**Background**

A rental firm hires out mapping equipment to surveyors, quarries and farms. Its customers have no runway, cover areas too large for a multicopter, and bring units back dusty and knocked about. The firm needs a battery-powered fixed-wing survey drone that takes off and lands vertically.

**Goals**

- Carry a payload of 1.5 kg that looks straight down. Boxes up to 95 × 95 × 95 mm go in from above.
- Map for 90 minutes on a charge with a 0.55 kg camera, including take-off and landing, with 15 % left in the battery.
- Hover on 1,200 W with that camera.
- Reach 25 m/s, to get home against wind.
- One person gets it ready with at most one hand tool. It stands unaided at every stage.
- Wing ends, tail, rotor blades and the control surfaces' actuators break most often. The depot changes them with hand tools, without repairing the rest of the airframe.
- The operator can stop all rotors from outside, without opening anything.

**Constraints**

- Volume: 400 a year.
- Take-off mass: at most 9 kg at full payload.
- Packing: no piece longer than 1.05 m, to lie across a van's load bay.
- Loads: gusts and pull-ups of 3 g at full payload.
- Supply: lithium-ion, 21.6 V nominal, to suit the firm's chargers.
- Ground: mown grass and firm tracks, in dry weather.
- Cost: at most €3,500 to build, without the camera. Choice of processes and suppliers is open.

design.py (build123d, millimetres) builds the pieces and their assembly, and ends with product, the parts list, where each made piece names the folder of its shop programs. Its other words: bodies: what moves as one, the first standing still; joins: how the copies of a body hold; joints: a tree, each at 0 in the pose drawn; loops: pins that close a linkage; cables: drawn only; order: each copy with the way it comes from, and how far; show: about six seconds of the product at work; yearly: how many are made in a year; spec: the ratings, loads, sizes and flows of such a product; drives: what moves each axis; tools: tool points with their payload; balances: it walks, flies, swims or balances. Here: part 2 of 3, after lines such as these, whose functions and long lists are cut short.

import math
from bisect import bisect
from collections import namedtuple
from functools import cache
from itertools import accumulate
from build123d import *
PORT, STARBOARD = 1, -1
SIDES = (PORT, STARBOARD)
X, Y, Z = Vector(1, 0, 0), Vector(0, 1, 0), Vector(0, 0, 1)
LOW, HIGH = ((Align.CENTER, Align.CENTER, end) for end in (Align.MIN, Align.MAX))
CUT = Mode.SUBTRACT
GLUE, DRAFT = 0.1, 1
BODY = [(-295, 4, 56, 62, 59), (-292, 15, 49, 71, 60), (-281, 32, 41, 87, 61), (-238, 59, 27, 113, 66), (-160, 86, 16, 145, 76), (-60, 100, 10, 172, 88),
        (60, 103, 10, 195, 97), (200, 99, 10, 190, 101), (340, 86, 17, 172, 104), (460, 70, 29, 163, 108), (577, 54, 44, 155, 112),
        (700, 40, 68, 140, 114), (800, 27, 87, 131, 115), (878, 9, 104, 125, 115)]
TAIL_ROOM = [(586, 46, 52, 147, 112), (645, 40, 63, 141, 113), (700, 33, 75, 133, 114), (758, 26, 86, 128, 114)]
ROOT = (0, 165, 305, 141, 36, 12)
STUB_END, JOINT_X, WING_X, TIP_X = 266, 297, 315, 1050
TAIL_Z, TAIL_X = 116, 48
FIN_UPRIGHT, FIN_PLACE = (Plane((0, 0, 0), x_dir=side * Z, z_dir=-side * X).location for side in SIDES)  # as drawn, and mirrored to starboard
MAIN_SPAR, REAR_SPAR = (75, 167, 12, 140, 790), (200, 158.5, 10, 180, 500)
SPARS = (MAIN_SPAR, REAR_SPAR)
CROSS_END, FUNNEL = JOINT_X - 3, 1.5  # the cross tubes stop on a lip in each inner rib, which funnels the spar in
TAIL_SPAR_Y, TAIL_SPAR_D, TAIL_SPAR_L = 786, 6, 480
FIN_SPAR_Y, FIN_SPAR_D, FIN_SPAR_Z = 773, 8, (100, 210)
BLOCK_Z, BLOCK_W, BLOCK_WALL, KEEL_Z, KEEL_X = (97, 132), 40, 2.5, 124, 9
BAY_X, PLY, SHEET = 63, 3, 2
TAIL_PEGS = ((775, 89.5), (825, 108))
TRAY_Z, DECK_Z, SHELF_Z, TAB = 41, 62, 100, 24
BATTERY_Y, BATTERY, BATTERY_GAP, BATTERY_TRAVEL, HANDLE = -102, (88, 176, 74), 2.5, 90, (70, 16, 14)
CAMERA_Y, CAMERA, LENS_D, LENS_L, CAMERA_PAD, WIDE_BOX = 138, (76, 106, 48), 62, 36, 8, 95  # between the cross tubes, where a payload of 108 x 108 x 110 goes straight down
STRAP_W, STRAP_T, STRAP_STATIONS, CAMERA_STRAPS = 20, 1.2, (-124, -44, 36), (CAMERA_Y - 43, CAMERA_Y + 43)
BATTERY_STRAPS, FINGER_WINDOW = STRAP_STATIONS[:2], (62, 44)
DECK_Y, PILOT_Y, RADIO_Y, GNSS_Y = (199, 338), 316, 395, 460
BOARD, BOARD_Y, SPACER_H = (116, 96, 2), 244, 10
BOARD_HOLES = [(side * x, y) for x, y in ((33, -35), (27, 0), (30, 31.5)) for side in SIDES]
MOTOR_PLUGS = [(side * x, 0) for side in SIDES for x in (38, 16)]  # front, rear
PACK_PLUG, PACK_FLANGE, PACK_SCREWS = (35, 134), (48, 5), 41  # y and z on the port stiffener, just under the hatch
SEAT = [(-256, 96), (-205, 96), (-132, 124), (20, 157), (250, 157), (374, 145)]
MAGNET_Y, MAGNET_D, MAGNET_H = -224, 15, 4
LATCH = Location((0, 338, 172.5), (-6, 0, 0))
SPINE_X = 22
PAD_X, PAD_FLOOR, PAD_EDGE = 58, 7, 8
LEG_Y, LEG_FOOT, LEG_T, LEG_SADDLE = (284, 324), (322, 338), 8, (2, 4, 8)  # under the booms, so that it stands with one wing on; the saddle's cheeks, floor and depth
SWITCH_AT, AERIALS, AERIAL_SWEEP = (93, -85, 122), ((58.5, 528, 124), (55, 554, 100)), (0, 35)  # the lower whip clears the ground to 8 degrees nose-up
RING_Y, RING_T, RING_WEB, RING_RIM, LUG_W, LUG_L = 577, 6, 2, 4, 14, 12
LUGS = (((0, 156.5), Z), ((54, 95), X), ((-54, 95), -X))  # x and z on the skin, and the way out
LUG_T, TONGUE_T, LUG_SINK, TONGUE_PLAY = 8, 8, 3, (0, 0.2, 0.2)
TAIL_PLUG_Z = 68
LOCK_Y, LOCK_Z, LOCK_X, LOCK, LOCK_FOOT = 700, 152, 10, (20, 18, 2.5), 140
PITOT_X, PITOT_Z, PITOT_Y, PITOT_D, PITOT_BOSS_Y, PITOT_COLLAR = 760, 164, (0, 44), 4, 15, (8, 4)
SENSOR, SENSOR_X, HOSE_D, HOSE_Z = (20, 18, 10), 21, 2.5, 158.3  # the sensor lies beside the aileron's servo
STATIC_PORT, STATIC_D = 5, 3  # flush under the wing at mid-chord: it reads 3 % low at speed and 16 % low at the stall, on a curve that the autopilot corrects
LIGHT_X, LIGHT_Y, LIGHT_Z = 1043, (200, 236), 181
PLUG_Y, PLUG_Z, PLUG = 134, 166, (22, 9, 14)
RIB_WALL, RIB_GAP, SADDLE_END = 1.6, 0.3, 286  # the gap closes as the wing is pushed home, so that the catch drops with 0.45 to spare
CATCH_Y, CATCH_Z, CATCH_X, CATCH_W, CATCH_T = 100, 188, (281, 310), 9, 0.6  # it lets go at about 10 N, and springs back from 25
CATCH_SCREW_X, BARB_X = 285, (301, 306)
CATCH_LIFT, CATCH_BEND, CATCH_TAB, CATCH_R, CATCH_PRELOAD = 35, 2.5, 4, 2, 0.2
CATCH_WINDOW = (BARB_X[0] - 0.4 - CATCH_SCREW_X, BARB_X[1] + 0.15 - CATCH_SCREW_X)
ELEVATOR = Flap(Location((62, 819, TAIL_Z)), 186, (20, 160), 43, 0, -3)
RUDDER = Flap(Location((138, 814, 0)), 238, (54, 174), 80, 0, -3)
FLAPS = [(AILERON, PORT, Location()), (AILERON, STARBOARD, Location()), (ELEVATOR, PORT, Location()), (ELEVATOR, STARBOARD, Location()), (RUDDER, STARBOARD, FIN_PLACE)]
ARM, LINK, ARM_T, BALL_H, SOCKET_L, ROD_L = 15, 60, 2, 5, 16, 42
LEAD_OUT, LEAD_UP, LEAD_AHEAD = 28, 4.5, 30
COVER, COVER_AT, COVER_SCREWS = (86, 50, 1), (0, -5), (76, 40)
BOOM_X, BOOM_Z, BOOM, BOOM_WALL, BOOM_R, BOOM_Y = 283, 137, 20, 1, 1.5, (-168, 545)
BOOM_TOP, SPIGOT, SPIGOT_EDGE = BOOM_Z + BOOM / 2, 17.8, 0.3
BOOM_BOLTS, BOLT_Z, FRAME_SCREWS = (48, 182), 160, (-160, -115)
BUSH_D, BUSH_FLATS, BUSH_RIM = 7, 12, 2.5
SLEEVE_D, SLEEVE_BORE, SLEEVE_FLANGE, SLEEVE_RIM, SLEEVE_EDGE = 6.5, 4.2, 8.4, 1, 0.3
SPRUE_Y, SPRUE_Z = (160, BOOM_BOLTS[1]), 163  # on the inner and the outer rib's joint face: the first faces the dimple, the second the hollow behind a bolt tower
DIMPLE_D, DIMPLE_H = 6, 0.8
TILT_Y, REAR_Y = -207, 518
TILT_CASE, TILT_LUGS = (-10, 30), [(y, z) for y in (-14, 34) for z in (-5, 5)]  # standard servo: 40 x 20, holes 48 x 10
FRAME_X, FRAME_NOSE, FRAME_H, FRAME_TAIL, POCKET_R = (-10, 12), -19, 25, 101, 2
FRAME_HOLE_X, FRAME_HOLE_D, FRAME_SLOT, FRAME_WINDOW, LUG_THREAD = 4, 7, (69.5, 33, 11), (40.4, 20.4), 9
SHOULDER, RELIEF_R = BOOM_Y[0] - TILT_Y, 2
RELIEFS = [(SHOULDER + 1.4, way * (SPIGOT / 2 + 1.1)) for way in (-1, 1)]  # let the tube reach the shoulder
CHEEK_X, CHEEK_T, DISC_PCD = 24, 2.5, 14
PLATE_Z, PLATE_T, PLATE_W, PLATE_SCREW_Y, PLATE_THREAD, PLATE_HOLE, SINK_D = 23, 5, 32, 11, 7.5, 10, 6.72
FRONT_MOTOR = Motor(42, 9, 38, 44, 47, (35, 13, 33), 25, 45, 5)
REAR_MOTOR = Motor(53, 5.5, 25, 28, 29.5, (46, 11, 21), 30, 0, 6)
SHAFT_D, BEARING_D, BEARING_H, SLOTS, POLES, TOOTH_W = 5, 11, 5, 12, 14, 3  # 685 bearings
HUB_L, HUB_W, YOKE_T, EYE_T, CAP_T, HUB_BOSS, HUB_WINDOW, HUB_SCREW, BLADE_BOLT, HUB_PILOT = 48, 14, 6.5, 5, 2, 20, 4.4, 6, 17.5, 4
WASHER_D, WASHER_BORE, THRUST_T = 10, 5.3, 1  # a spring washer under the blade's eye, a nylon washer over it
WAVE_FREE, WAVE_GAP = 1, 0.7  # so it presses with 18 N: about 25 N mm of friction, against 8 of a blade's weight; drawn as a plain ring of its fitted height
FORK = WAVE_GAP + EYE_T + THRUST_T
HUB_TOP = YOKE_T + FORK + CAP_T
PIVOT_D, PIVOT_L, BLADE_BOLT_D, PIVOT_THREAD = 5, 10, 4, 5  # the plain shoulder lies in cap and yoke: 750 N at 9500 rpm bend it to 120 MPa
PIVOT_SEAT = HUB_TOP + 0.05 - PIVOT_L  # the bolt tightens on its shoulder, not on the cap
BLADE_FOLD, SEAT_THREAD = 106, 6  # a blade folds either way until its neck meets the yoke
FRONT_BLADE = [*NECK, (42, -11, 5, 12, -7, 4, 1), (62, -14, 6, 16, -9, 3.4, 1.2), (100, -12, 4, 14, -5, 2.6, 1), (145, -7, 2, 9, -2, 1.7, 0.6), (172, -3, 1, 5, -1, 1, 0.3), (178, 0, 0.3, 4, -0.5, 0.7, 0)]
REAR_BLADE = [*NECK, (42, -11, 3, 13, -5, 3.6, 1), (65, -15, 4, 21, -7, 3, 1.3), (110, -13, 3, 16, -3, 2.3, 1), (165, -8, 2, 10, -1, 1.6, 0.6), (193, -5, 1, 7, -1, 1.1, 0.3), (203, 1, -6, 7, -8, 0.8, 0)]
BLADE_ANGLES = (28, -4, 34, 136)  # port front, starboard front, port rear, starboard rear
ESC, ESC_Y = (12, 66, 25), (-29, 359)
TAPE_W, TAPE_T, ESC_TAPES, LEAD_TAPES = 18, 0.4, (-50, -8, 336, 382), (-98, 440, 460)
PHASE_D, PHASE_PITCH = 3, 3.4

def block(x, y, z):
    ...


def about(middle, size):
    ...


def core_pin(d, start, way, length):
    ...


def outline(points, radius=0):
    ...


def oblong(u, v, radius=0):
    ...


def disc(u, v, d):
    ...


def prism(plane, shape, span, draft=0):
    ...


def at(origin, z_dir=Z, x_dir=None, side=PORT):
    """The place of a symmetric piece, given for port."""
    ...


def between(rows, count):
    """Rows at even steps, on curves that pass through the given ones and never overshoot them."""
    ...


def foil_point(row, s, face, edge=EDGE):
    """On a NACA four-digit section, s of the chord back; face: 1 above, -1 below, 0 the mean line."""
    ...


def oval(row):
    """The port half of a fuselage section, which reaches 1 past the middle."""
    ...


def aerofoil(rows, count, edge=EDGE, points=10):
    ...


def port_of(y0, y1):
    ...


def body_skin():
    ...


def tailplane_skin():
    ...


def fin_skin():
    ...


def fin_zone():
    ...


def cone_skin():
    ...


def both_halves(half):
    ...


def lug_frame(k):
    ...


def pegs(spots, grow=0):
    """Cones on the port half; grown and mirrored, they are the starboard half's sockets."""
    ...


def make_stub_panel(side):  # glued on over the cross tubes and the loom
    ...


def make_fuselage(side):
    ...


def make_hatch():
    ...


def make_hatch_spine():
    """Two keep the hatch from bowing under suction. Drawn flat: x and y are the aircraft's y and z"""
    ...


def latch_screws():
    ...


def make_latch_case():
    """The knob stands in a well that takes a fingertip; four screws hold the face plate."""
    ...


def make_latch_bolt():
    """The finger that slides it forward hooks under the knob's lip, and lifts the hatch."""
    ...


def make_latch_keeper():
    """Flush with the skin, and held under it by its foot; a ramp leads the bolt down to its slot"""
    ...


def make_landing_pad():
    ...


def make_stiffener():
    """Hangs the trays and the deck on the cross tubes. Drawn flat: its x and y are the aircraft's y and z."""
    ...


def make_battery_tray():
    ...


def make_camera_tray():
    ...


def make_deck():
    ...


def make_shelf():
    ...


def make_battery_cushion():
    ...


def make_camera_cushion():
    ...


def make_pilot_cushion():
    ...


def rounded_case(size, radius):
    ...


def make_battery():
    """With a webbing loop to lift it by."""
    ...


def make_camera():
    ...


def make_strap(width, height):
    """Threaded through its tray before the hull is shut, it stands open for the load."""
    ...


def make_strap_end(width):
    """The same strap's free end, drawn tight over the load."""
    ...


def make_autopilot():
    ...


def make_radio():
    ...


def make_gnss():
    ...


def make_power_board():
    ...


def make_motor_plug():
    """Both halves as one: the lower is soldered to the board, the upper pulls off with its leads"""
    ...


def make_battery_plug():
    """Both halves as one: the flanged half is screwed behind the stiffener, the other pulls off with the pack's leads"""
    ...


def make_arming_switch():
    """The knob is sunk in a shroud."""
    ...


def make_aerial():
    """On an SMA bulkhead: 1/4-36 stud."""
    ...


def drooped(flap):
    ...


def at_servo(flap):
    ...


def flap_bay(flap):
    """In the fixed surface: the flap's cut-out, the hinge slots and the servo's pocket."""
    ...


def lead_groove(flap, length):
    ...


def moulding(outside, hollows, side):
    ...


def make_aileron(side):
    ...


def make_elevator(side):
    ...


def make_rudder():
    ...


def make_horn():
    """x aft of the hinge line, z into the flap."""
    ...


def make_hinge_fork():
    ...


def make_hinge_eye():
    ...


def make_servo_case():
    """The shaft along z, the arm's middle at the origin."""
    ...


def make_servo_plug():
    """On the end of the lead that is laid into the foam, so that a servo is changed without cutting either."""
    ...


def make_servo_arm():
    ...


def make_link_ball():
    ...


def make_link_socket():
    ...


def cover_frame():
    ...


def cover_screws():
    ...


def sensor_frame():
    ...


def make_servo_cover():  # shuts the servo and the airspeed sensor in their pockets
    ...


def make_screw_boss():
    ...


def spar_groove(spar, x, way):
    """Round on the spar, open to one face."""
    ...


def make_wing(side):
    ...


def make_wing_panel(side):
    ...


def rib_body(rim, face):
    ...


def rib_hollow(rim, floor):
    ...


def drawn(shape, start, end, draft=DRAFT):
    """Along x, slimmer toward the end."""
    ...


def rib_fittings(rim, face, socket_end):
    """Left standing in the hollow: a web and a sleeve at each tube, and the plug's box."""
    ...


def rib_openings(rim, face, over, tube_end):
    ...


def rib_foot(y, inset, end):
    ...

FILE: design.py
def inner_rib_outside():
    return rib_body(STUB_END, JOINT_X).fuse(*(rib_foot(y, 0, JOINT_X) for y in BOOM_BOLTS))


def inner_rib_cores():
    floor, tower = JOINT_X - RIB_WALL, outline([(BOOM_X, -6), (JOINT_X, -6.3), (JOINT_X, 6.3), (BOOM_X, 6)]) + disc(BOOM_X, 0, 12)
    with BuildPart() as hollow:
        add([rib_hollow(STUB_END, floor), *(rib_foot(y, RIB_WALL, floor) for y in BOOM_BOLTS)])
        add(rib_fittings(STUB_END, JOINT_X, JOINT_X - PLUG[2]), mode=CUT)
        add([prism(Plane.XY, Pos(0, y) * tower, (135, 195)) for y in BOOM_BOLTS], mode=CUT)
        add(drawn(oblong(about(CATCH_Y, 4.4), (CATCH_Z - 7, 195)), JOINT_X, CATCH_SCREW_X - 2.5), mode=CUT)
        roof = [(20, 130), (310, 130), (310, 160), (SADDLE_END - 12, 160), (SADDLE_END - 12, BOOM_TOP + 2), (20, BOOM_TOP + 2)]
        add(drawn(outline(roof), JOINT_X, BOOM_X - BOOM / 2 - 2), mode=CUT)
    return [*hollow.solids(), *rib_openings(STUB_END, JOINT_X, 2 + GLUE, CROSS_END)]


def inner_rib_dents():
    """Cored out behind the bolt towers, and a funnel for each spar."""
    return [*(drawn(oblong(about(y, 8.6), (BOOM_TOP + 2, foil_point((0, *ROOT), y / ROOT[2], 1).Z - 3.5)), JOINT_X, BOOM_X + 6) for y in BOOM_BOLTS),
            *(Solid.make_cone((d + GLUE) / 2, (d + GLUE) / 2 + FUNNEL, JOINT_X - CROSS_END, Plane((CROSS_END, y, z), z_dir=X)) for y, z, d, *_ in SPARS)]


def boom_saddle():
    side = outline([(-40, 100), (345, 100), (345, 155), (SADDLE_END, 155), (SADDLE_END - 0.3, BOOM_TOP), (-40, BOOM_TOP)])
    front = outline([(BOOM_X + way * (BOOM / 2 + 0.15 + (BOOM_TOP - z) / 50), z) for way, z in ((-1, 100), (1, 100), (1, 155), (-1, 155))])
    return prism(Plane.YZ, side, (STUB_END, JOINT_X)) & prism(Plane.XZ, front, (-345, 40))


def rib_pins():
    """From above: the boom bolts' wells and holes, the catch's seat and its pilot hole."""
    well, seat = SLEEVE_FLANGE / 2 + GLUE, (SLEEVE_D + GLUE) / 2
    wells = [Solid.make_cone(well, well + 0.35, 30, Plane((BOOM_X, y, BOLT_Z))) + Solid.make_cone(seat, seat + 0.15, 15, Plane((BOOM_X, y, BOOM_TOP))) for y in BOOM_BOLTS]
    return [*wells, block((CATCH_X[0] - 0.2, JOINT_X), about(CATCH_Y, CATCH_W + 0.4), (CATCH_Z, 195)), core_pin(1.7, (CATCH_SCREW_X, CATCH_Y, CATCH_Z - 7.5), Z, 8)]


def catch_pad():
    return block((CATCH_X[0] - 1.8, JOINT_X), about(CATCH_Y, CATCH_W + 3.6), (CATCH_Z - 2, CATCH_Z + 0.8))


def make_inner_rib(side):
    """Ends the wing stub, and carries the boom in a saddle."""
    return moulding(inner_rib_outside() + catch_pad(), [*inner_rib_cores(), *inner_rib_dents(), boom_saddle(), *rib_pins()], side)


def barb():
    """Behind it is a land, on which the catch presses."""
    land, end = CATCH_Z + CATCH_PRELOAD, CATCH_X[1] - 1
    ramp = [(BARB_X[0], CATCH_Z - 1.8), (end, CATCH_Z - 1.8), (end, land), (BARB_X[1], land), (BARB_X[1], CATCH_Z + 1.4), (BARB_X[1] - 1.5, CATCH_Z + 1.4), (BARB_X[0], CATCH_Z - 0.4)]
    return prism(Plane.XZ, outline(ramp), about(-CATCH_Y, 4.4))


def outer_rib_outside():
    return rib_body(WING_X, JOINT_X + RIB_GAP)


def dimple(wall=0):
    """Takes the stub of the inner rib's sprue, so that the wing goes home; grown by a wall, it is the dimple's back"""
    floor, depth = (DIMPLE_D + wall) / 2, DIMPLE_H + wall
    return Solid.make_cone(floor + depth, floor, depth, Plane((JOINT_X + RIB_GAP, SPRUE_Y[0], SPRUE_Z), z_dir=X))


def outer_rib_cores():
    face = JOINT_X + RIB_GAP
    return [rib_hollow(WING_X, face + RIB_WALL).cut(*rib_fittings(WING_X, face, face + PLUG[2]), dimple(RIB_WALL)), *rib_openings(WING_X, face, GLUE / 2, face)]


def make_outer_rib(side):
    """Caps the outer wing; its barb takes the catch."""
    return moulding(outer_rib_outside() + barb(), [*outer_rib_cores(), dimple()], side)


def make_wing_catch():
    """A leaf with a window for the barb, and a tab to lift it by. x from its screw."""
    start, end = (x - CATCH_SCREW_X for x in CATCH_X)
    with BuildPart() as catch:
        with BuildSketch(Plane.XZ):
            with BuildLine():
                flat = Line((start, CATCH_T), (end, CATCH_T))
                bend = JernArc(flat @ 1, (1, 0), CATCH_BEND, CATCH_LIFT)
                tab = PolarLine(bend @ 1, CATCH_TAB, CATCH_LIFT)
                under = Line((start, 0), (end, 0))
                outer = JernArc(under @ 1, (1, 0), CATCH_BEND + CATCH_T, CATCH_LIFT)
                tip = PolarLine(outer @ 1, CATCH_TAB, CATCH_LIFT)
                Line(tab @ 1, tip @ 1)
                Line(flat @ 0, under @ 0)
            make_face()
        extrude(amount=CATCH_W / 2, both=True)
        fillet(catch.edges().filter_by(Plane.XZ).filter_by(lambda edge: edge.length < 2 * CATCH_T).group_by(Axis.X)[-1], CATCH_R)
        Cylinder(1.2, 2, mode=CUT)
        add(block(CATCH_WINDOW, about(0, 5), (-1, 1)), mode=CUT)
    return catch.part


def make_socket():  # nine ways, keyed, at each wing joint and at the tail ring
    with BuildPart() as socket:
        add(block(about(0, PLUG[0]), about(0, PLUG[1]), (-PLUG[2], 0)))
        with BuildSketch():
            Trapezoid(17.4, 6.2, 80)
        extrude(amount=-6, mode=CUT)
    return socket.part


def make_plug():
    with BuildPart() as plug:
        add(block(about(0, PLUG[0]), about(0, PLUG[1]), (RIB_GAP, RIB_GAP + PLUG[2])))
        with BuildSketch(Plane.XY.offset(RIB_GAP)):
            Trapezoid(17.2, 6, 80)
        extrude(amount=-6)
    return plug.part


def make_pitot():
    """Ram pressure only: so close to the wing there is no true static pressure. Its hose tail is left off"""
    with BuildPart() as tube:
        Cylinder((PITOT_D - GLUE) / 2, PITOT_Y[1] - PITOT_Y[0], align=LOW)
        chamfer(tube.edges().sort_by(Axis.Z)[0], 0.8)
        with Locations((0, 0, PITOT_BOSS_Y - PITOT_Y[0])):
            Cone(PITOT_COLLAR[0] / 2 - 1, PITOT_COLLAR[0] / 2, PITOT_COLLAR[1], align=HIGH)
        Cylinder(0.6, PITOT_Y[1] - PITOT_Y[0], align=LOW, mode=CUT)
    return tube.part


def make_airspeed_sensor():
    """x aft. Its static port ends flush with the cover; hose and lead plug into its front"""
    with BuildPart() as sensor:
        add(rounded_case((SENSOR[1], SENSOR[0], SENSOR[2]), 1))
        with Locations((STATIC_PORT, 0, -COVER[2])):
            Cylinder(STATIC_D / 2, COVER[2], align=LOW)
            Cylinder(0.5, 4, align=LOW, mode=CUT)
        with Locations((-SENSOR[1] / 2, 0, HOSE_Z - sensor_frame().position.Z)):
            with GridLocations(0, 12, 1, 2):
                Box(8, 6, 3, mode=CUT)  # keyed JST-GH sockets, in and out
    return sensor.part


def make_spar(spar):
    """Chamfered on the end that goes into the cross tube."""
    y, z, d, inner, outer = spar
    with BuildPart() as tube:
        Cylinder((d - 0.1) / 2, outer - inner, align=LOW)
        chamfer(tube.edges().sort_by(Axis.Z)[0], 0.6)
        Cylinder(d / 2 - 1, outer - inner, align=LOW, mode=CUT)
    return tube.part


def make_tip_light():
    with BuildPart() as light:
        Box(9, LIGHT_Y[1] - LIGHT_Y[0] - 0.2, 10, align=(Align.MIN, Align.CENTER, Align.CENTER))
        fillet([e for e in light.edges() if e.center().X > 1], 3)
    return light.part


# ---------------------------------------------------------------- tail

def ring_plate(y):
    """A rim and a web, recessed from the joint but for a pad at each lug and a sleeve for the plug."""
    plate = both_halves(body_skin() & port_of(y, y + RING_T))
    station, half, belly, back, mid = next(row for row in BODY if row[0] == RING_Y)
    recess = Solid.extrude(Face(oval((RING_Y + RING_WEB, half - RING_RIM, belly + RING_RIM, back - RING_RIM, mid))), Y * 2 * (RING_T - RING_WEB)) & port_of(RING_Y, 900)
    plate -= both_halves(recess).cut(*(block((0, 30), about(0, LUG_W + 6), (-30, 8)).moved(lug_frame(k)) for k in range(len(LUGS))))
    with BuildSketch() as window:
        with Locations((0, 101)):
            RectangleRounded(72, 76, 30)
    sleeve, opening = (block(about(0, PLUG[0] + over), (y, y + RING_T), about(TAIL_PLUG_Z, PLUG[1] + over)) for over in (5, 0.4))
    return plate - prism(Plane.XZ, window.sketch, (-y + 1, -y - RING_T - 1)) + sleeve - opening


def make_front_ring():
    """Three lugs lie flush in the fuselage; the rear ring's tongues pass under them."""
    near = both_halves(body_skin() & port_of(RING_Y - LUG_L, RING_Y + 1))
    with BuildPart() as ring:
        add(ring_plate(RING_Y))
        for k in range(len(LUGS)):
            add(near & block((-LUG_L, LUG_L / 2), about(0, LUG_W), (-LUG_T, 8)).moved(lug_frame(k)))
            add(block((-LUG_L, 20), about(0, LUG_W - 1.2), (-30, -LUG_T)).moved(lug_frame(k)), mode=CUT)
            add([core_pin(3.4, (0, 0, -LUG_T), Z, 20).moved(lug_frame(k)), core_pin(6.4, (0, 0, -LUG_SINK), Z, 20).moved(lug_frame(k))], mode=CUT)
    return ring.part


def tongue_frame(k):
    return lug_frame(k) * Pos(0, 0, -LUG_T - TONGUE_PLAY[k])


def make_rear_ring():
    with BuildPart() as ring:
        add(ring_plate(RING_Y + RING_T))
        for k in range(len(LUGS)):
            tongue = block((0.5 - LUG_L / 2, LUG_L / 2 + 2 * RING_T), about(0, LUG_W - 2), (-TONGUE_T, 0))
            add(tongue.chamfer(0.8, None, tongue.faces().sort_by(Axis.X)[0].edges()).moved(tongue_frame(k)))
            add([core_pin(d, (0, 0, 0), -Z, depth).moved(tongue_frame(k)) for d, depth in ((4, 5), (3.4, TONGUE_T))], mode=CUT)
    return ring.part


def lead_end(flap):
    return (at_servo(flap) * Pos(-LEAD_OUT, -LEAD_AHEAD, LEAD_UP)).position


def tail_block_outside(grow=0):
    wall, (low, high) = 2 * (BLOCK_WALL + grow), BLOCK_Z
    return core_pin(FIN_SPAR_D + wall, (0, FIN_SPAR_Y, low - grow), Z, high - low + 2 * grow).fuse(
        core_pin(TAIL_SPAR_D + wall, (-BLOCK_W / 2 - grow, TAIL_SPAR_Y, TAIL_Z), X, BLOCK_W + 2 * grow),
        block(about(0, 8 + 2 * grow), (FIN_SPAR_Y, TAIL_SPAR_Y), about(TAIL_Z, 10 + 2 * grow)))


def keel_plan(inset):
    """From the lock to the fin's socket."""
    front, back = about(LOCK_Y, LOCK[0])
    side = [(KEEL_X - inset, front + inset), (KEEL_X - inset, back + 20), (FIN_SPAR_D / 2 + 1.5 - inset, FIN_SPAR_Y - 3 * inset)]
    return outline(side + [(-x, y) for x, y in side[::-1]])


def make_tail_block():
    """The fin's spar stands in it, and it hands the fin's moment to the tail spar. A keel under the cone's roof carries the fork that locks the fin; only its ears show."""
    ear = LOCK_X + GLUE
    with BuildPart() as socket:
        add(tail_block_outside())
        add([prism(Plane.XY, keel_plan(0), (KEEL_Z, BLOCK_Z[1])), block(about(0, 2 * KEEL_X), about(LOCK_Y, LOCK[0]), (KEEL_Z, LOCK_FOOT))])
        add([prism(Plane.XY, keel_plan(BLOCK_WALL), (KEEL_Z, BLOCK_Z[1])), block(about(0, 2 * (KEEL_X - BLOCK_WALL)), about(LOCK_Y, LOCK[0] - 2 * BLOCK_WALL), (KEEL_Z, LOCK_FOOT))], mode=CUT)
        with BuildSketch(Plane.YZ) as fork:
            add(oblong(about(LOCK_Y, LOCK[0]), (LOCK_FOOT, LOCK_FOOT + LOCK[1])))
            fillet(fork.vertices().group_by(Axis.Y)[-1], 2)
            with Locations((LOCK_Y, LOCK_Z)):
                Circle(1.7, mode=CUT)
        extrude(amount=ear + LOCK[2], both=True)
        add(block(about(0, 2 * ear), about(LOCK_Y, 2 * LOCK[0]), (LOCK_FOOT + 3, 170)), mode=CUT)
        with Locations((0, FIN_SPAR_Y, BLOCK_Z[1])):
            CounterSinkHole(FIN_SPAR_D / 2 + GLUE, FIN_SPAR_D / 2 + 0.8, BLOCK_Z[1] - FIN_SPAR_Z[0], counter_sink_angle=90)
        add(core_pin(TAIL_SPAR_D + 2 * GLUE, (-BLOCK_W, TAIL_SPAR_Y, TAIL_Z), X, 2 * BLOCK_W), mode=CUT)
    return socket.part


def cone_cores(side):
    elevator = lead_end(ELEVATOR)
    cores = [Solid.make_loft([oval(row) for row in between(TAIL_ROOM, 8)]).moved(Pos(-0.5, 0, 0)), tail_block_outside(GLUE) & block((-1, 50), (700, 900), (50, 200)),
             prism(Plane.XY, keel_plan(-GLUE), (KEEL_Z - GLUE, BLOCK_Z[1] + GLUE)) & port_of(600, 900).moved(Pos(-1, 0, 0)),
             *(block((-1, x), about(LOCK_Y, LOCK[0] + 2 * GLUE), (z, 160)) for x, z in ((KEEL_X + GLUE, KEEL_Z), (LOCK_X, LOCK_FOOT - GLUE))),
             core_pin(7, (-1, elevator.Y, elevator.Z), X, TAIL_X + 2),
             core_pin(TAIL_SPAR_D + GLUE, (-1, TAIL_SPAR_Y, TAIL_Z), X, TAIL_X + 2),
             core_pin(FIN_SPAR_D + GLUE, (0, FIN_SPAR_Y, FIN_SPAR_Z[0]), Z, 50),
             core_pin(9, (0, lead_end(RUDDER).Y, 120), Z, 30)]
    return cores if side == PORT else [*cores, *(peg.mirror(Plane.YZ) for peg in pegs(TAIL_PEGS, GLUE))]


def lock_seat():
    return block((LOCK_X, 24), about(LOCK_Y, LOCK[0] + 0.2), (LOCK_FOOT - GLUE, LOCK_FOOT + LOCK[1] + GLUE))


def cone_outside(side):
    return cone_skin().fuse(*pegs(TAIL_PEGS)) if side == PORT else cone_skin()


def make_tail_cone(side):
    return moulding(cone_outside(side), [*cone_cores(side), lock_seat()], side)


def tailplane_outside():
    return tailplane_skin() & block((TAIL_X, 400), (600, 900), (50, 200))


def tailplane_cores():
    return [*flap_bay(ELEVATOR), lead_groove(ELEVATOR, 32), spar_groove((TAIL_SPAR_Y, TAIL_Z, TAIL_SPAR_D), (TAIL_X - 2, TAIL_SPAR_L / 2 + 1), -1)]


def make_tailplane(side):
    return moulding(tailplane_outside(), tailplane_cores(), side)


def fin_outside():
    return fin_skin() & fin_zone()


def fin_cores():
    return [*flap_bay(RUDDER), lead_groove(RUDDER, 56), lock_seat().moved(FIN_UPRIGHT.inverse()), core_pin(6 + GLUE, (LOCK_Z, LOCK_Y, -20), Z, 40)]


def fin_dents():
    return [lock_seat().moved(FIN_UPRIGHT.inverse()).mirror(Plane.XY)]


def make_fin():
    return moulding(fin_outside(), [*fin_cores(), *fin_dents(), core_pin(FIN_SPAR_D, (FIN_SPAR_Z[1] + 1, FIN_SPAR_Y, 0), -X, 90)], STARBOARD)


# ---------------------------------------------------------------- booms and tilt joints

def boom_holes():
    """Place on the surface, way in, diameter, depth."""
    rear = about(REAR_Y, REAR_MOTOR.circle)
    return [*(((0, y, BOOM / 2), -Z, 3.4, BOOM + 2) for y in FRAME_SCREWS + rear), *(((0, y, BOOM / 2), -Z, 4.5, 4) for y in BOOM_BOLTS),
            *(((0, y, -BOOM / 2), Z, 7.1, 5) for y in BOOM_BOLTS)]


def make_boom():  # stock carbon tube, bought cut and drilled
    with BuildPart() as boom:
        with BuildSketch(Plane.XZ.offset(-BOOM_Y[0])):
            RectangleRounded(BOOM, BOOM, BOOM_R)
            RectangleRounded(BOOM - 2 * BOOM_WALL, BOOM - 2 * BOOM_WALL, BOOM_R - BOOM_WALL, mode=CUT)
        extrude(amount=BOOM_Y[0] - BOOM_Y[1])
        add([core_pin(d, start, way, depth) for start, way, d, depth in boom_holes()], mode=CUT)
    return boom.part


def make_leg():
    """Drawn about the boom's axis. It rakes aft from its saddle, which ends ahead of the rear controller's tape"""
    (front, back), (cheek, floor, depth), low = LEG_Y, LEG_SADDLE, -BOOM / 2
    with BuildPart() as leg:
        with BuildSketch(Plane.YZ):
            add(outline([(front + 1, low), (back - 1, low), (LEG_FOOT[1], -BOOM_Z), (LEG_FOOT[0], -BOOM_Z)]))
        extrude(amount=LEG_T / 2, both=True)
        fillet([e for e in leg.edges() if 1 - BOOM_Z < e.center().Z < low - 1], 3)
        add(block(about(0, BOOM + 2 * (cheek + GLUE)), LEG_Y, (low - floor, low + depth)))
        add(block(about(0, BOOM + 2 * GLUE), (front - 1, back + 1), (low, low + depth + 1)), mode=CUT)
    return leg.part


def make_boom_bush():  # keeps the bolt from crushing the tube; a spanner holds its hexagon
    with BuildPart() as bush:
        Cylinder(BUSH_D / 2, BOOM - BOOM_WALL, align=LOW)
        chamfer(bush.edges().sort_by(Axis.Z)[-1], 0.3)
        with BuildSketch():
            RegularPolygon(BUSH_FLATS / 2, 6, major_radius=False)
        extrude(amount=-BUSH_RIM)
        Cylinder(2, 2 * BOOM, mode=CUT)
    return bush.part


def make_rib_sleeve():  # takes the boom bolt's preload past the rib's plastic
    length, bore, shank, flange = BOLT_Z - BOOM_TOP, SLEEVE_BORE / 2, SLEEVE_D / 2, SLEEVE_FLANGE / 2
    with BuildPart() as sleeve:
        with BuildSketch(Plane.XZ):
            add(outline([(bore, -SLEEVE_RIM), (flange, -SLEEVE_RIM), (flange, 0), (shank, 0), (shank, length - SLEEVE_EDGE), (shank - SLEEVE_EDGE, length), (bore, length)]))
        revolve(axis=Axis.Z)
    return sleeve.part


def frame_outline():
    """Side view about the tilt axis: the block round the servo, and the spigot for the boom."""
    high, low = FRAME_H / 2, SPIGOT / 2
    upper = [(FRAME_NOSE, high - 2), (FRAME_NOSE + 2, high), (SHOULDER, high), (SHOULDER, low), (FRAME_TAIL - 1, low), (FRAME_TAIL, low - 1)]
    return upper + [(y, -z) for y, z in upper[::-1]]


def make_tilt_frame():
    with BuildPart() as frame:
        with BuildSketch(Plane.YZ.offset(FRAME_X[0])):
            add(outline(frame_outline()))
            with Locations((sum(TILT_CASE) / 2, 0)):
                RectangleRounded(*FRAME_WINDOW, POCKET_R, mode=CUT)
            with Locations((FRAME_SLOT[0], 0)):
                SlotOverall(*FRAME_SLOT[1:], mode=CUT)
            with Locations(RELIEFS):
                Circle(RELIEF_R, mode=CUT)
        extrude(amount=FRAME_X[1] - FRAME_X[0])
        add([block(x, (SHOULDER, FRAME_TAIL), about(0, FRAME_H)) for x in ((FRAME_X[0], -SPIGOT / 2), (SPIGOT / 2, FRAME_X[1]))], mode=CUT)
        chamfer([e for e in frame.edges().filter_by(Axis.Y) if e.center().Y > SHOULDER + 5 and abs(abs(e.center().Z) - SPIGOT / 2) < 0.01], SPIGOT_EDGE)
        add([core_pin(3, (FRAME_X[0], y, z), X, LUG_THREAD) for y, z in TILT_LUGS], mode=CUT)
        add([core_pin(3, (0, y - TILT_Y, -BOOM), Z, 2 * BOOM) for y in FRAME_SCREWS], mode=CUT)
        add(core_pin(FRAME_HOLE_D, (FRAME_HOLE_X, FRAME_NOSE, 0), Y, 12), mode=CUT)
    return frame.part


def disc_holes():
    reach = DISC_PCD / 2 * math.cos(math.radians(45))
    return [(y, z) for y in (-reach, reach) for z in (-reach, reach)]


def make_tilt_servo():
    middle = sum(TILT_CASE) / 2
    with BuildPart() as case:
        with BuildSketch(Plane.YZ.offset(-20)):
            with Locations((middle, 0)):
                RectangleRounded(40, 20, POCKET_R)
        extrude(amount=37)
        with BuildSketch(Plane.YZ.offset(FRAME_X[0])):
            with Locations((middle, 0)):
                RectangleRounded(55, 18, 2)
            with Locations(TILT_LUGS):
                Circle(2.1, mode=CUT)
        extrude(amount=-2.5)
        add(core_pin(12, (17, 0, 0), X, 3.4))
        add(core_pin(6.05, (-21, 0, 0), X, 42), mode=CUT)
    return case.part


def make_tilt_output():
    with BuildPart() as output:
        with BuildSketch(Plane.YZ.offset(CHEEK_X)):
            Circle(9.5)
            with Locations(disc_holes()):
                Circle(1.25, mode=CUT)
        extrude(amount=-3.5)
        add(core_pin(6, (0, 0, 0), X, CHEEK_X + CHEEK_T))
        mirror(about=Plane.YZ)
    return output.part


def make_cheek():
    top, radius = PLATE_Z + PLATE_T + 2.5, 11.5
    with BuildPart() as cheek:
        with BuildSketch():
            with BuildLine():
                CenterArc((0, 0), radius, 180, 180)
                FilletPolyline((radius, 0), (PLATE_W / 2, PLATE_Z - 3), (PLATE_W / 2, top), (-PLATE_W / 2, top), (-PLATE_W / 2, PLATE_Z - 3), (-radius, 0), radius=3)
            make_face()
            Circle(3.1, mode=CUT)
            with Locations((0, 16)):
                Circle(5, mode=CUT)
            with Locations(*disc_holes(), *((way * PLATE_SCREW_Y, PLATE_Z + PLATE_T / 2) for way in (-1, 1))):
                Circle(1.35, mode=CUT)
        extrude(amount=CHEEK_T)
    return cheek.part


def motor_holes(motor):
    return [(motor.circle / 2 * math.cos(a), motor.circle / 2 * math.sin(a)) for a in (math.radians(motor.clock + 90 * k) for k in range(4))]


def make_motor_plate():
    with BuildPart() as plate:
        with BuildSketch():
            RectangleRounded(2 * CHEEK_X, PLATE_W, 1)
            Circle(PLATE_HOLE / 2, mode=CUT)
        extrude(amount=PLATE_T)
        with Locations([at((x, y, 0), -Z) for x, y in motor_holes(FRONT_MOTOR)]):
            CounterSinkHole(1.7, SINK_D / 2, counter_sink_angle=90)
        add([core_pin(2.5, (u * CHEEK_X, v * PLATE_SCREW_Y, PLATE_T / 2), -u * X, PLATE_THREAD) for u in (-1, 1) for v in (-1, 1)], mode=CUT)
    return plate.part


def make_rear_plate():
    with BuildPart() as plate:
        with BuildSketch():
            Circle(20)
            Circle(PLATE_HOLE / 2, mode=CUT)
            with Locations(motor_holes(REAR_MOTOR)):
                Circle(1.7, mode=CUT)
        extrude(amount=CHEEK_T)
    return plate.part


def make_boom_plug():  # takes the squeeze of the rear motor's bolts
    end = BOOM_Y[1] - REAR_Y
    with BuildPart() as plug:
        with BuildSketch():
            with Locations((0, (end - REAR_MOTOR.circle / 2) / 2)):
                Rectangle(2, end + REAR_MOTOR.circle / 2)
            with Locations([(0, y) for y in about(0, REAR_MOTOR.circle)]):
                Circle(4.5)
                RectangleRounded(SPIGOT, 2, 0.9)
                Circle(1.7, mode=CUT)
        extrude(amount=(SPIGOT + 0.1) / 2, both=True)
        with BuildSketch(Plane.XZ.offset(-end)):
            RectangleRounded(SPIGOT, SPIGOT + 0.1, 1)
        extrude(amount=BOOM_Y[1] - BOOM_Y[0], mode=Mode.INTERSECT)
        with BuildSketch(Plane.XZ.offset(-end)):
            RectangleRounded(BOOM, BOOM, BOOM_R)
        extrude(amount=-1.5)
    return plug.part


def make_esc():
    with BuildPart() as esc:
        Box(*ESC)
        fillet(esc.edges().filter_by(Axis.Y), 2)
    return esc.part


def make_tape(height, depth):
    """Cloth tape round the boom, what lies on its -x side, and the tilt servo's lead under it."""
    half, far, high = BOOM / 2, -BOOM / 2 - depth, height / 2
    inside = [(half, half), (-half, max(half, high)), (far, high), (far, -high), (-half, -max(half + 1.8, high)), (half, -half)]
    with BuildPart() as tape:
        with BuildSketch(Plane.XZ):
            add(outline(inside))
            offset(amount=TAPE_T)
            add(outline(inside), mode=CUT)
        extrude(amount=TAPE_W / 2, both=True)
    return tape.part


# ---------------------------------------------------------------- motors and propellers

def bearing_seats(motor):
    return 2, motor.stack[2] + 2 - BEARING_H


def make_stator(motor):
    """Base, bearing tube and twelve-tooth stack."""
    stack_d, low, high = motor.stack
    with BuildPart() as stator:
        Cylinder(motor.d / 2 - 0.5, motor.base, align=LOW)
        chamfer(stator.edges().sort_by(Axis.Z)[0], 1.5)
        Cylinder(motor.circle / 2 + 3, 8, align=LOW)
        if motor.base > 8:
            with Locations((0, 0, 3)):
                with PolarLocations(motor.d / 2, 16, 11.25):
                    Box(8, 3.6, 4.5, align=LOW, mode=CUT)  # cooling vents
        Cylinder(7.5, high + 2, align=LOW)
        with BuildSketch(Plane.XY.offset(low)):
            Circle(9)
            with PolarLocations(stack_d / 4, SLOTS):
                Rectangle(stack_d / 2 - 1, TOOTH_W)
            with PolarLocations(stack_d / 2 - 0.85, SLOTS):
                Rectangle(1, stack_d / 5.2)
        extrude(amount=high - low)
        Cylinder(4.5, high + 2, align=LOW, mode=CUT)
        add([core_pin(BEARING_D, (0, 0, z), Z, BEARING_H) for z in bearing_seats(motor)], mode=CUT)
        add([core_pin(3, (x, y, 0), Z, 8) for x, y in motor_holes(motor)], mode=CUT)
    return stator.part


def make_winding(motor):
    stack_d, low, high = motor.stack
    inner, outer = 9.5, stack_d / 2 - 1.6
    with BuildPart() as winding:
        with BuildSketch(Plane.XY.offset(low - 2)):
            with PolarLocations(0, SLOTS):
                add(outline([(inner, -2.3), (outer, -outer / 4.4), (outer, outer / 4.4), (inner, 2.3)]))
        extrude(amount=high - low + 4)
        with BuildSketch(Plane.XY.offset(low)):
            with PolarLocations(stack_d / 4, SLOTS):
                Rectangle(stack_d / 2, TOOTH_W)
        extrude(amount=high - low, mode=CUT)
        with BuildSketch(Plane.XY.offset(low - 2.5)):
            Circle(inner + 2)
            Circle(inner + 0.5, mode=CUT)
        extrude(amount=1.5)
    return winding.part


def make_bell(motor):
    """Can with fourteen magnets, open crown, shaft and propeller seat: two M3, 12 apart, round a pilot of 4."""
    rim, (stack_d, low, high) = motor.d / 2, motor.stack
    with BuildPart() as bell:
        with BuildSketch(Plane.XZ):
            add(outline([(0, 0.8), (3.4, 0.8), (3.4, 1.9), (SHAFT_D / 2 - 0.02, 1.9), (SHAFT_D / 2 - 0.02, high + 2.1), (3.4, high + 2.1), (3.4, high + 3), (9, high + 3),
                         (9, motor.crown - 2.5), (rim - 1.2, motor.can - 1.5), (rim - 1.2, motor.base + 0.5), (rim, motor.base + 0.5), (rim, motor.can), (rim - 3, motor.can + 2),
                         (9.5, motor.crown), (9, motor.seat), (HUB_PILOT / 2 - 0.02, motor.seat), (HUB_PILOT / 2 - 0.02, motor.seat + 4), (0, motor.seat + 4)]))
        revolve(axis=Axis.Z)
        with Locations((0, 0, low)):
            with PolarLocations((stack_d / 2 + 0.3 + rim - 0.9) / 2, POLES):
                Box(rim - 0.9 - stack_d / 2 - 0.3, stack_d / 6, high - low, align=LOW)
        with BuildSketch(Plane.XY.offset(motor.can - 1)):
            Circle(rim - 2)
            Circle(11, mode=CUT)
            with PolarLocations(rim / 2, motor.windows):
                Rectangle(rim, 4, mode=CUT)
        extrude(amount=10, mode=CUT)
        add([core_pin(3, (x, 0, motor.seat), -Z, SEAT_THREAD) for x in (-HUB_SCREW, HUB_SCREW)], mode=CUT)
    return bell.part


def make_hub_yoke():
    with BuildPart() as yoke:
        with BuildSketch():
            SlotOverall(HUB_L, HUB_W)
        extrude(amount=YOKE_T)
        Box(HUB_BOSS, HUB_W, YOKE_T + FORK, align=LOW)
        with Locations((0, 0, YOKE_T)):
            Box(HUB_WINDOW, HUB_W, FORK, align=LOW, mode=CUT)
        with Locations((0, 0, YOKE_T + FORK)):
            Hole(HUB_PILOT / 2)
            with GridLocations(2 * HUB_SCREW, 0, 2, 1):
                Hole(1.6)
        with Locations((-BLADE_BOLT, 0, YOKE_T), (BLADE_BOLT, 0, YOKE_T)):
            CounterBoreHole(BLADE_BOLT_D / 2, PIVOT_D / 2, YOKE_T - PIVOT_SEAT)
    return yoke.part


def make_hub_cap(bore=PIVOT_D):
    with BuildPart() as cap:
        with BuildSketch():
            SlotOverall(HUB_L, HUB_W)
            with GridLocations(2 * HUB_SCREW, 0, 2, 1):
                Circle(1.6, mode=CUT)
            with GridLocations(2 * BLADE_BOLT, 0, 2, 1):
                Circle(bore / 2, mode=CUT)
        extrude(amount=CAP_T)
    return cap.part


def make_blade_bolt():
    """Button-head shoulder screw; the shoulder is f9."""
    with BuildPart() as bolt:
        add(make_screw("button", BLADE_BOLT_D, PIVOT_L + PIVOT_THREAD))
        Cylinder(PIVOT_D / 2 - 0.015, PIVOT_L, align=HIGH)
    return bolt.part


def make_blade(rows, clockwise):
    with BuildPart() as blade:
        add(aerofoil(rows, 26, 0.4, 5))
        with Locations((BLADE_BOLT, 0, 0)):
            Cylinder(6.5, EYE_T)
            Cylinder(PIVOT_D / 2 + 0.05, EYE_T, mode=CUT)
    return blade.part if clockwise else blade.part.mirror(Plane.XZ)


# ---------------------------------------------------------------- standard parts

def make_tube(outside, bore, length, align=LOW):
    with BuildPart() as tube:
        Cylinder(outside / 2, length, align=align)
        if bore:
            Cylinder(bore / 2, length, align=align, mode=CUT)
    return tube.part


def make_screw(kind, d, length):
    head_d, head_h = {"cap": {2: (3.8, 2), 2.5: (4.5, 2.5), 3: (5.5, 3), 4: (7, 4)}, "button": {2.5: (4.7, 1.4), 3: (5.7, 1.65), 4: (7.6, 2.2)},
                      "countersunk": {3: (6.7, 1.86)}, "tapping": {2.2: (4.2, 1.8)}}[kind][d]
    r, rim = d / 2, head_d / 2
    head = {"cap": [(r, 0), (rim, 0), (rim, 0.9 * head_h), (rim - 0.1 * head_h, head_h), (0, head_h)],
            "button": [(r, 0), (rim, 0), (rim, 0.25), (0.8 * rim, 0.65 * head_h), (0.45 * rim, head_h), (0, head_h)],
            "countersunk": [(r, -head_h), (rim, 0), (0, 0)],
            "tapping": [(r, 0), (rim, 0), (rim, 0.6 * head_h), (0.66 * rim, head_h), (0, head_h)]}[kind]
    point = 0.8 * d if kind == "tapping" else 0.12 * d
    with BuildPart() as screw:
        with BuildSketch(Plane.XZ):
            add(outline([(0, -length), (max(r - point, 0.2), -length), (r, point - length), *head]))
        revolve(axis=Axis.Z)
        with BuildSketch(Plane.XY.offset(head[-1][1])):
            if kind == "tapping":
                Rectangle(2.2, 0.5)
                Rectangle(0.5, 2.2)
            else:
                RegularPolygon(d * (0.4 if kind == "cap" else 0.33), 6, major_radius=False)
        extrude(amount=-0.55 * head_h, mode=CUT)
    return screw.part


def make_nut(d, flats, height, collar=0):
    with BuildPart() as nut:
        with BuildSketch():
            RegularPolygon(flats / 2, 6, major_radius=False)
        extrude(amount=height)
        if collar:
            Cylinder(flats / 2 - 0.2, height + collar, align=LOW)
        Cylinder(d / 2, height + collar, align=LOW, mode=CUT)
    return nut.part

# ---------------------------------------------------------------- places

BOOMS = [Pos(side * BOOM_X, 0, BOOM_Z) for side in SIDES]
TILTS = [boom * Pos(0, TILT_Y, 0) for boom in BOOMS]
REARS = [boom * Pos(0, REAR_Y, 0) for boom in BOOMS]
FRONT_BASES = [tilt * Pos(0, 0, PLATE_Z + PLATE_T) for tilt in TILTS]
REAR_BASES = [rear * Pos(0, 0, BOOM / 2 + CHEEK_T) for rear in REARS]
BELLS = [base * Rot(0, 0, angle) for base, angle in zip(FRONT_BASES + REAR_BASES, BLADE_ANGLES)]
HUBS = [bell * Pos(0, 0, motor.seat) for bell, motor in zip(BELLS, (FRONT_MOTOR, FRONT_MOTOR, REAR_MOTOR, REAR_MOTOR))]
PIVOTS = [hub * Pos(way * BLADE_BOLT, 0, 0) for hub in HUBS for way in (1, -1)]
BOARD_Z = DECK_Z + PLY + SPACER_H
BATTERY_Z, CAMERA_Z, PILOT_Z = TRAY_Z + 2 * SHEET, TRAY_Z + SHEET + CAMERA_PAD, DECK_Z + PLY + SHEET
BOARD_TOP, BATTERY_TOP, CAMERA_TOP, EAR_X = BOARD_Z + BOARD[2], BATTERY_Z + BATTERY[2], CAMERA_Z + CAMERA[2], LOCK_X + GLUE + LOCK[2]


def blades(k):
    return [HUBS[k] * Pos(0, 0, YOKE_T + WAVE_GAP + EYE_T / 2) * Rot(0, 0, turn) for turn in (0, 180)]


def sided(place, side):
    plane = Plane(place)
    return at(plane.origin, plane.z_dir, plane.x_dir, side)


def linkage(flap, side, place):
    """Where each part of one control surface's drive lies."""
    on = lambda frame, *where: place * sided(frame * at(*where), side)
    arm, horn = at_servo(flap) * Rot(-flap.droop, 0, 0), drooped(flap) * Pos(flap.horn, 0, 0)
    ends = [frame * Pos(0, 0, -ARM) for frame in (arm, horn)]
    balls = [end * Pos(ARM_T / 2 + BALL_H - 2, 0, 0) for end in ends]
    along, way = Plane(flap.frame).x_dir, (balls[1].position - balls[0].position).normalized()
    return dict(hinges=[on(drooped(flap), (x, 0, 0), Z, Y) for x in flap.hinges], horn=on(horn, (0, 0, 0), Z, Y), axis=on(horn, (0, 0, 0), X),
                case=on(at_servo(flap), (0, 0, 0), X, -Y), arm=on(arm, (0, 0, 0), X, -Z), balls=[on(ball, (0, 0, 0), X) for ball in balls],
                sockets=[on(Location(), ball.position, along, way * k) for ball, k in zip(balls, (1, -1))],
                jams=[on(Location(), ball.position + way * k * SOCKET_L, way * k, along) for ball, k in zip(balls, (1, -1))],
                rod=on(Location(), balls[0].position + way * (LINK - ROD_L) / 2, -way, along),
                screws=[on(end, (ARM_T / 2 + BALL_H, 0, 0), X) for end in ends], nuts=[on(end, (-ARM_T / 2, 0, 0), -X) for end in ends])


LINKAGES = [linkage(*flap) for flap in FLAPS]


def each(part):
    return [place for drive in LINKAGES for place in (drive[part] if isinstance(drive[part], list) else [drive[part]])]


def put(piece, places):
    return [place * piece for place in places]


def pair(origin, z_dir=Z, x_dir=None):
    return [at(origin, z_dir, x_dir, side) for side in SIDES]


def inboard(y):
    """On each boom, with -x toward the fuselage."""
    return [boom * Pos(0, v, 0) * Rot(0, 0, 90 - 90 * side) for boom, side in zip(BOOMS, SIDES) for v in y]


if __name__ == "__main__":
    bearing = make_tube(BEARING_D, SHAFT_D, BEARING_H)
    assembly = Compound(children=[
        Location() * make_fuselage(PORT),  # Port fuselage-1
        Location() * make_fuselage(STARBOARD),  # Starboard fuselage-1
        Location() * make_stub_panel(PORT),  # Port stub panel-1
        Location() * make_stub_panel(STARBOARD),  # Starboard stub panel-1
        Location() * make_hatch(),  # Hatch-1
        *put(make_hatch_spine(), [Plane.YZ.offset(side * SPINE_X - PLY / 2).location for side in SIDES]),  # Hatch spine
        LATCH * make_latch_case(),  # Latch case-1
        LATCH * make_latch_bolt(),  # Latch bolt-1
        *put(make_screw("tapping", 2.2, 6.5), [LATCH * Pos(x, y, 0.5) for x, y in latch_screws()]),  # Latch screw
        LATCH * make_latch_keeper(),  # Latch keeper-1
        *put(make_tube(MAGNET_D, 0, MAGNET_H), [Pos(0, MAGNET_Y, SEAT[0][1] - z) for z in (MAGNET_H, 0)]),  # Magnet
        *put(make_landing_pad(), pair((PAD_X, 0, 0))),  # Landing pad
        *put(make_stiffener(), [Plane.YZ.offset(x).location for x in (BAY_X - PLY, -BAY_X)]),  # Stiffener
        Pos(0, 0, TRAY_Z) * make_battery_tray(),  # Battery tray-1
        Pos(0, 0, TRAY_Z) * make_camera_tray(),  # Camera tray-1
        Pos(0, 0, DECK_Z) * make_deck(),  # Deck-1
        Pos(0, 0, SHELF_Z) * make_shelf(),  # Shelf-1
        Pos(0, 0, TRAY_Z + SHEET) * make_battery_cushion(),  # Battery cushion-1
        Pos(0, CAMERA_Y, TRAY_Z + SHEET) * make_camera_cushion(),  # Camera cushion-1
        Pos(0, PILOT_Y, DECK_Z + PLY) * make_pilot_cushion(),  # Autopilot cushion-1
        Pos(0, BATTERY_Y, BATTERY_Z) * make_battery(),  # Battery-1
        *put(make_strap(BATTERY[0], BATTERY_TOP - TRAY_Z), [Pos(0, y, TRAY_Z) for y in BATTERY_STRAPS]),  # Battery strap
        *put(make_strap_end(BATTERY[0]), [Pos(0, y, BATTERY_TOP) for y in BATTERY_STRAPS]),  # Battery strap end
        Pos(0, CAMERA_Y, CAMERA_Z) * make_camera(),  # Camera-1
        *put(make_strap(CAMERA[0], CAMERA_TOP - TRAY_Z), [Pos(0, y, TRAY_Z) for y in CAMERA_STRAPS]),  # Camera strap
        *put(make_strap_end(CAMERA[0]), [Pos(0, y, CAMERA_TOP) for y in CAMERA_STRAPS]),  # Camera strap end
        Pos(0, PILOT_Y, PILOT_Z) * make_autopilot(),  # Autopilot-1
        Pos(0, RADIO_Y, SHELF_Z + PLY) * make_radio(),  # Radio-1
        Pos(0, GNSS_Y, SHELF_Z + PLY) * make_gnss(),  # Satellite receiver-1
        Pos(0, BOARD_Y, BOARD_Z) * make_power_board(),  # Power board-1
        at((BAY_X, *PACK_PLUG), -X) * make_battery_plug(),  # Battery plug-1
        *put(make_screw("button", 3, 8), [at((BAY_X - PLY, y, PACK_PLUG[1]), -X) for y in about(PACK_PLUG[0], PACK_SCREWS)]),  # Plug screw
        *put(make_motor_plug(), [Pos(x, BOARD_Y + y, BOARD_TOP) for x, y in MOTOR_PLUGS]),  # Motor plug
        *put(make_nut(3, 5.5, SPACER_H), [Pos(x, BOARD_Y + y, DECK_Z + PLY) for x, y in BOARD_HOLES]),  # Board spacer
        *put(make_screw("button", 3, 6), [at((x, BOARD_Y + y, z), way) for z, way in ((BOARD_TOP, Z), (DECK_Z, -Z)) for x, y in BOARD_HOLES]),  # Board screw
        at(SWITCH_AT, X, side=STARBOARD) * make_arming_switch(),  # Arming switch-1
        *put(make_aerial(), [Location(spot, (sweep, 0, 0)) for spot, sweep in zip(AERIALS, AERIAL_SWEEP)]),  # Aerial
        at((-CROSS_END, *MAIN_SPAR[:2]), X) * make_tube(MAIN_SPAR[2] + 2, MAIN_SPAR[2], 2 * CROSS_END),  # Main cross tube-1
        at((-CROSS_END, *REAR_SPAR[:2]), X) * make_tube(REAR_SPAR[2] + 2, REAR_SPAR[2], 2 * CROSS_END),  # Rear cross tube-1
        Location() * make_inner_rib(PORT),  # Port inner rib-1
        Location() * make_inner_rib(STARBOARD),  # Starboard inner rib-1
        *put(make_socket(), pair((JOINT_X, PLUG_Y, PLUG_Z), X)),  # Wing socket
        *put(make_wing_catch(), pair((CATCH_SCREW_X, CATCH_Y, CATCH_Z))),  # Wing catch
        *put(make_screw("tapping", 2.2, 6.5), pair((CATCH_SCREW_X, CATCH_Y, CATCH_Z + CATCH_T))),  # Catch screw

        Location() * make_wing(PORT),  # Port wing-1
        Location() * make_wing(STARBOARD),  # Starboard wing-1
        Location() * make_wing_panel(PORT),  # Port wing panel-1
        Location() * make_wing_panel(STARBOARD),  # Starboard wing panel-1
        Location() * make_outer_rib(PORT),  # Port outer rib-1
        Location() * make_outer_rib(STARBOARD),  # Starboard outer rib-1
        *put(make_spar(MAIN_SPAR), pair((MAIN_SPAR[3], *MAIN_SPAR[:2]), X)),  # Main spar
        *put(make_spar(REAR_SPAR), pair((REAR_SPAR[3], *REAR_SPAR[:2]), X)),  # Rear spar
        *put(make_plug(), pair((JOINT_X, PLUG_Y, PLUG_Z), X)),  # Wing plug
        *put(make_pitot(), pair((PITOT_X, PITOT_Y[0], PITOT_Z), Y)),  # Pitot tube
        *put(make_airspeed_sensor(), [sided(sensor_frame() * at((0, 0, 0), Z, Y), side) for side in SIDES]),  # Airspeed sensor
        *put(make_tip_light(), pair((LIGHT_X, sum(LIGHT_Y) / 2, LIGHT_Z))),  # Tip light
        *put(make_servo_cover(), [sided(cover_frame() * Pos(0, 0, -COVER[2]), PORT), sided(cover_frame(), STARBOARD) * Rot(180, 0, 0)]),  # Servo cover
        *put(make_screw_boss(), [sided(cover_frame() * Pos(x, y, 0), side) for side in SIDES for x, y in cover_screws()]),  # Screw boss
        *put(make_screw("tapping", 2.2, 6.5), [sided(cover_frame() * at((x, y, -COVER[2]), -Z), side) for side in SIDES for x, y in cover_screws()]),  # Cover screw
        Location() * make_aileron(PORT),  # Port aileron-1
        Location() * make_aileron(STARBOARD),  # Starboard aileron-1

        Location() * make_front_ring(),  # Front ring-1
        Location() * make_rear_ring(),  # Rear ring-1
        *put(make_tube(4, 3, 4, HIGH), [tongue_frame(k) for k in range(len(LUGS))]),  # Ring insert
        *put(make_screw("button", 3, 10), [lug_frame(k) * Pos(0, 0, -LUG_SINK) for k in range(len(LUGS))]),  # Ring screw
        at((0, RING_Y + RING_T, TAIL_PLUG_Z), Y) * make_socket(),  # Tail socket-1
        at((0, RING_Y + RING_T, TAIL_PLUG_Z), Y) * make_plug(),  # Tail plug-1
        Location() * make_tail_block(),  # Tail block-1
        Location() * make_tail_cone(PORT),  # Port tail cone-1
        Location() * make_tail_cone(STARBOARD),  # Starboard tail cone-1
        at((-TAIL_SPAR_L / 2, TAIL_SPAR_Y, TAIL_Z), X) * make_tube(TAIL_SPAR_D, TAIL_SPAR_D - 2, TAIL_SPAR_L),  # Tail spar-1
        Location() * make_tailplane(PORT),  # Port tailplane-1
        Location() * make_tailplane(STARBOARD),  # Starboard tailplane-1
        Location() * make_elevator(PORT),  # Port elevator-1
        Location() * make_elevator(STARBOARD),  # Starboard elevator-1
        FIN_PLACE * make_fin(),  # Fin-1
        FIN_PLACE * make_rudder(),  # Rudder-1
        Pos(0, FIN_SPAR_Y, FIN_SPAR_Z[0]) * make_tube(FIN_SPAR_D - 0.1, FIN_SPAR_D - 2, FIN_SPAR_Z[1] - FIN_SPAR_Z[0]),  # Fin spar-1
        at((EAR_X, LOCK_Y, LOCK_Z), X) * make_screw("button", 3, 30),  # Fin screw-1
        at((-LOCK_X, LOCK_Y, LOCK_Z), X) * make_tube(6, 3.2, 2 * LOCK_X),  # Fin sleeve-1
        at((-EAR_X, LOCK_Y, LOCK_Z), -X) * make_nut(3, 5.5, 2.4, 1.6),  # Lock nut-1

        *put(make_hinge_fork(), each("hinges")),  # Hinge fork
        *put(make_hinge_eye(), each("hinges")),  # Hinge eye
        *put(make_horn(), each("horn")),  # Horn
        *put(make_servo_case(), each("case")),  # Servo
        *put(make_servo_arm(), each("arm")),  # Servo arm
        *put(make_servo_plug(), each("case")),  # Servo plug
        *put(make_link_ball(), each("balls")),  # Link ball
        *put(make_link_socket(), each("sockets")),  # Link socket
        *put(make_tube(2, 0, ROD_L, HIGH), each("rod")),  # Pushrod
        *put(make_screw("cap", 2, 10), each("screws")),  # Link screw
        *put(make_nut(2, 4, 1.6), each("nuts")),  # Link nut
        *put(make_nut(2, 4, 1.6), each("jams")),  # Jam nut

        *put(make_leg(), BOOMS),  # Leg
        *put(make_boom(), BOOMS),  # Boom
        *put(make_boom_bush(), [boom * at((0, y, -BOOM / 2), Z, Y) for boom in BOOMS for y in BOOM_BOLTS]),  # Boom bush
        *put(make_rib_sleeve(), [at((BOOM_X, y, BOLT_Z), -Z, side=side) for side in SIDES for y in BOOM_BOLTS]),  # Rib sleeve
        *put(make_screw("cap", 4, 25), [Pos(side * BOOM_X, y, BOLT_Z + SLEEVE_RIM) for side in SIDES for y in BOOM_BOLTS]),  # Boom bolt
        *put(make_esc(), [place * Pos(-BOOM / 2 - ESC[0] / 2, 0, 0) for place in inboard(ESC_Y)]),  # Speed controller
        *put(make_tape(ESC[2], ESC[0]), inboard(ESC_TAPES)),  # Controller tape
        *put(make_tape(3 * PHASE_PITCH + 0.4, PHASE_D + 0.6), inboard(LEAD_TAPES)),  # Lead tape
        *put(make_tilt_frame(), TILTS),  # Tilt frame
        *put(make_screw("button", 3, 8), [boom * at((0, y, way * BOOM / 2), way * Z) for boom in BOOMS for way in (1, -1) for y in FRAME_SCREWS]),  # Frame screw
        *put(make_tilt_servo(), TILTS),  # Tilt servo
        *put(make_tilt_output(), TILTS),  # Tilt output
        *put(make_tube(7, 3.2, 0.5), [tilt * at((FRAME_X[0] - 2.5, y, z), -X) for tilt in TILTS for y, z in TILT_LUGS]),  # Servo washer
        *put(make_screw("cap", 3, 8), [tilt * at((FRAME_X[0] - 3, y, z), -X) for tilt in TILTS for y, z in TILT_LUGS]),  # Servo screw
        *put(make_cheek(), [tilt * Plane.YZ.offset(x).location for tilt in TILTS for x in (CHEEK_X, -CHEEK_X - CHEEK_T)]),  # Cheek
        *put(make_screw("button", 2.5, 5), [tilt * at((u * (CHEEK_X + CHEEK_T), y, z), u * X) for tilt in TILTS for u in (1, -1) for y, z in disc_holes()]),  # Disc screw
        *put(make_motor_plate(), [tilt * Pos(0, 0, PLATE_Z) for tilt in TILTS]),  # Motor plate
        *put(make_screw("button", 2.5, 8), [tilt * at((u * (CHEEK_X + CHEEK_T), v * PLATE_SCREW_Y, PLATE_Z + PLATE_T / 2), u * X) for tilt in TILTS for u in (1, -1) for v in (1, -1)]),  # Plate screw
        *put(make_screw("countersunk", 3, 10), [tilt * at((x, y, PLATE_Z), -Z) for tilt in TILTS for x, y in motor_holes(FRONT_MOTOR)]),  # Front motor screw
        *put(make_stator(FRONT_MOTOR), FRONT_BASES),  # Front stator
        *put(make_winding(FRONT_MOTOR), FRONT_BASES),  # Front winding
        *put(bearing, [base * Pos(0, 0, z) for base in FRONT_BASES for z in bearing_seats(FRONT_MOTOR)]),  # Front motor bearing
        *put(make_bell(FRONT_MOTOR), BELLS[:2]),  # Front bell
        *put(make_boom_plug(), REARS),  # Boom plug
        *put(make_rear_plate(), [rear * Pos(0, 0, BOOM / 2) for rear in REARS]),  # Rear plate
        *put(make_screw("cap", 3, 8), [rear * at((x, 0, BOOM / 2), -Z) for rear in REARS for x in about(0, REAR_MOTOR.circle)]),  # Rear motor screw
        *put(make_tube(7, 3.2, 0.5), [rear * Pos(0, y, -BOOM / 2 - 0.5) for rear in REARS for y in about(0, REAR_MOTOR.circle)]),  # Washer
        *put(make_screw("cap", 3, 30), [rear * at((0, y, -BOOM / 2 - 0.5), -Z) for rear in REARS for y in about(0, REAR_MOTOR.circle)]),  # Rear motor bolt
        *put(make_stator(REAR_MOTOR), REAR_BASES),  # Rear stator
        *put(make_winding(REAR_MOTOR), REAR_BASES),  # Rear winding
        *put(bearing, [base * Pos(0, 0, z) for base in REAR_BASES for z in bearing_seats(REAR_MOTOR)]),  # Rear motor bearing
        *put(make_bell(REAR_MOTOR), BELLS[2:]),  # Rear bell
        *put(make_hub_yoke(), HUBS),  # Hub yoke
        *put(make_hub_cap(), [hub * Pos(0, 0, YOKE_T + FORK) for hub in HUBS]),  # Hub cap
        *put(make_screw("button", 3, 20), [hub * Pos(way * HUB_SCREW, 0, HUB_TOP) for hub in HUBS for way in (1, -1)]),  # Hub screw
        *put(make_blade_bolt(), [pivot * Pos(0, 0, PIVOT_SEAT + PIVOT_L) for pivot in PIVOTS]),  # Blade bolt
        *put(make_tube(WASHER_D, WASHER_BORE, WAVE_GAP), [pivot * Pos(0, 0, YOKE_T) for pivot in PIVOTS]),  # Wave washer
        *put(make_tube(WASHER_D, WASHER_BORE, THRUST_T), [pivot * Pos(0, 0, YOKE_T + FORK - THRUST_T) for pivot in PIVOTS]),  # Thrust washer
        *put(make_blade(FRONT_BLADE, True), blades(0)),  # Port front blade
        *put(make_blade(FRONT_BLADE, False), blades(1)),  # Starboard front blade
        *put(make_blade(REAR_BLADE, False), blades(2)),  # Port rear blade
        *put(make_blade(REAR_BLADE, True), blades(3)),  # Starboard rear blade
    ])


# ---------------------------------------------------------------- the product

HANDS = ("Port", "Starboard")
SURFACES = ("port aileron", "starboard aileron", "port elevator", "starboard elevator", "rudder")
FIXED = ("Port wing-1", "Starboard wing-1", "Port tailplane-1", "Starboard tailplane-1", "Fin-1")
TRAVEL = ([-28, 22], [-22, 28], [-25, 25], [-25, 25], [-25, 25])
ROTORS = ("port front rotor", "starboard front rotor", "port rear rotor", "starboard rear rotor")
ROTOR_DRIVES = {"Front": {"rated": 0.65, "peak": 1.1, "speed": 6 * 9500}, "Rear": {"rated": 0.55, "peak": 0.82, "speed": 6 * 7500}}
WHITE, BLACK, CARBON, ANODISED = "white plastic", "black plastic", "#2a2a2c plastic", "black anodised"
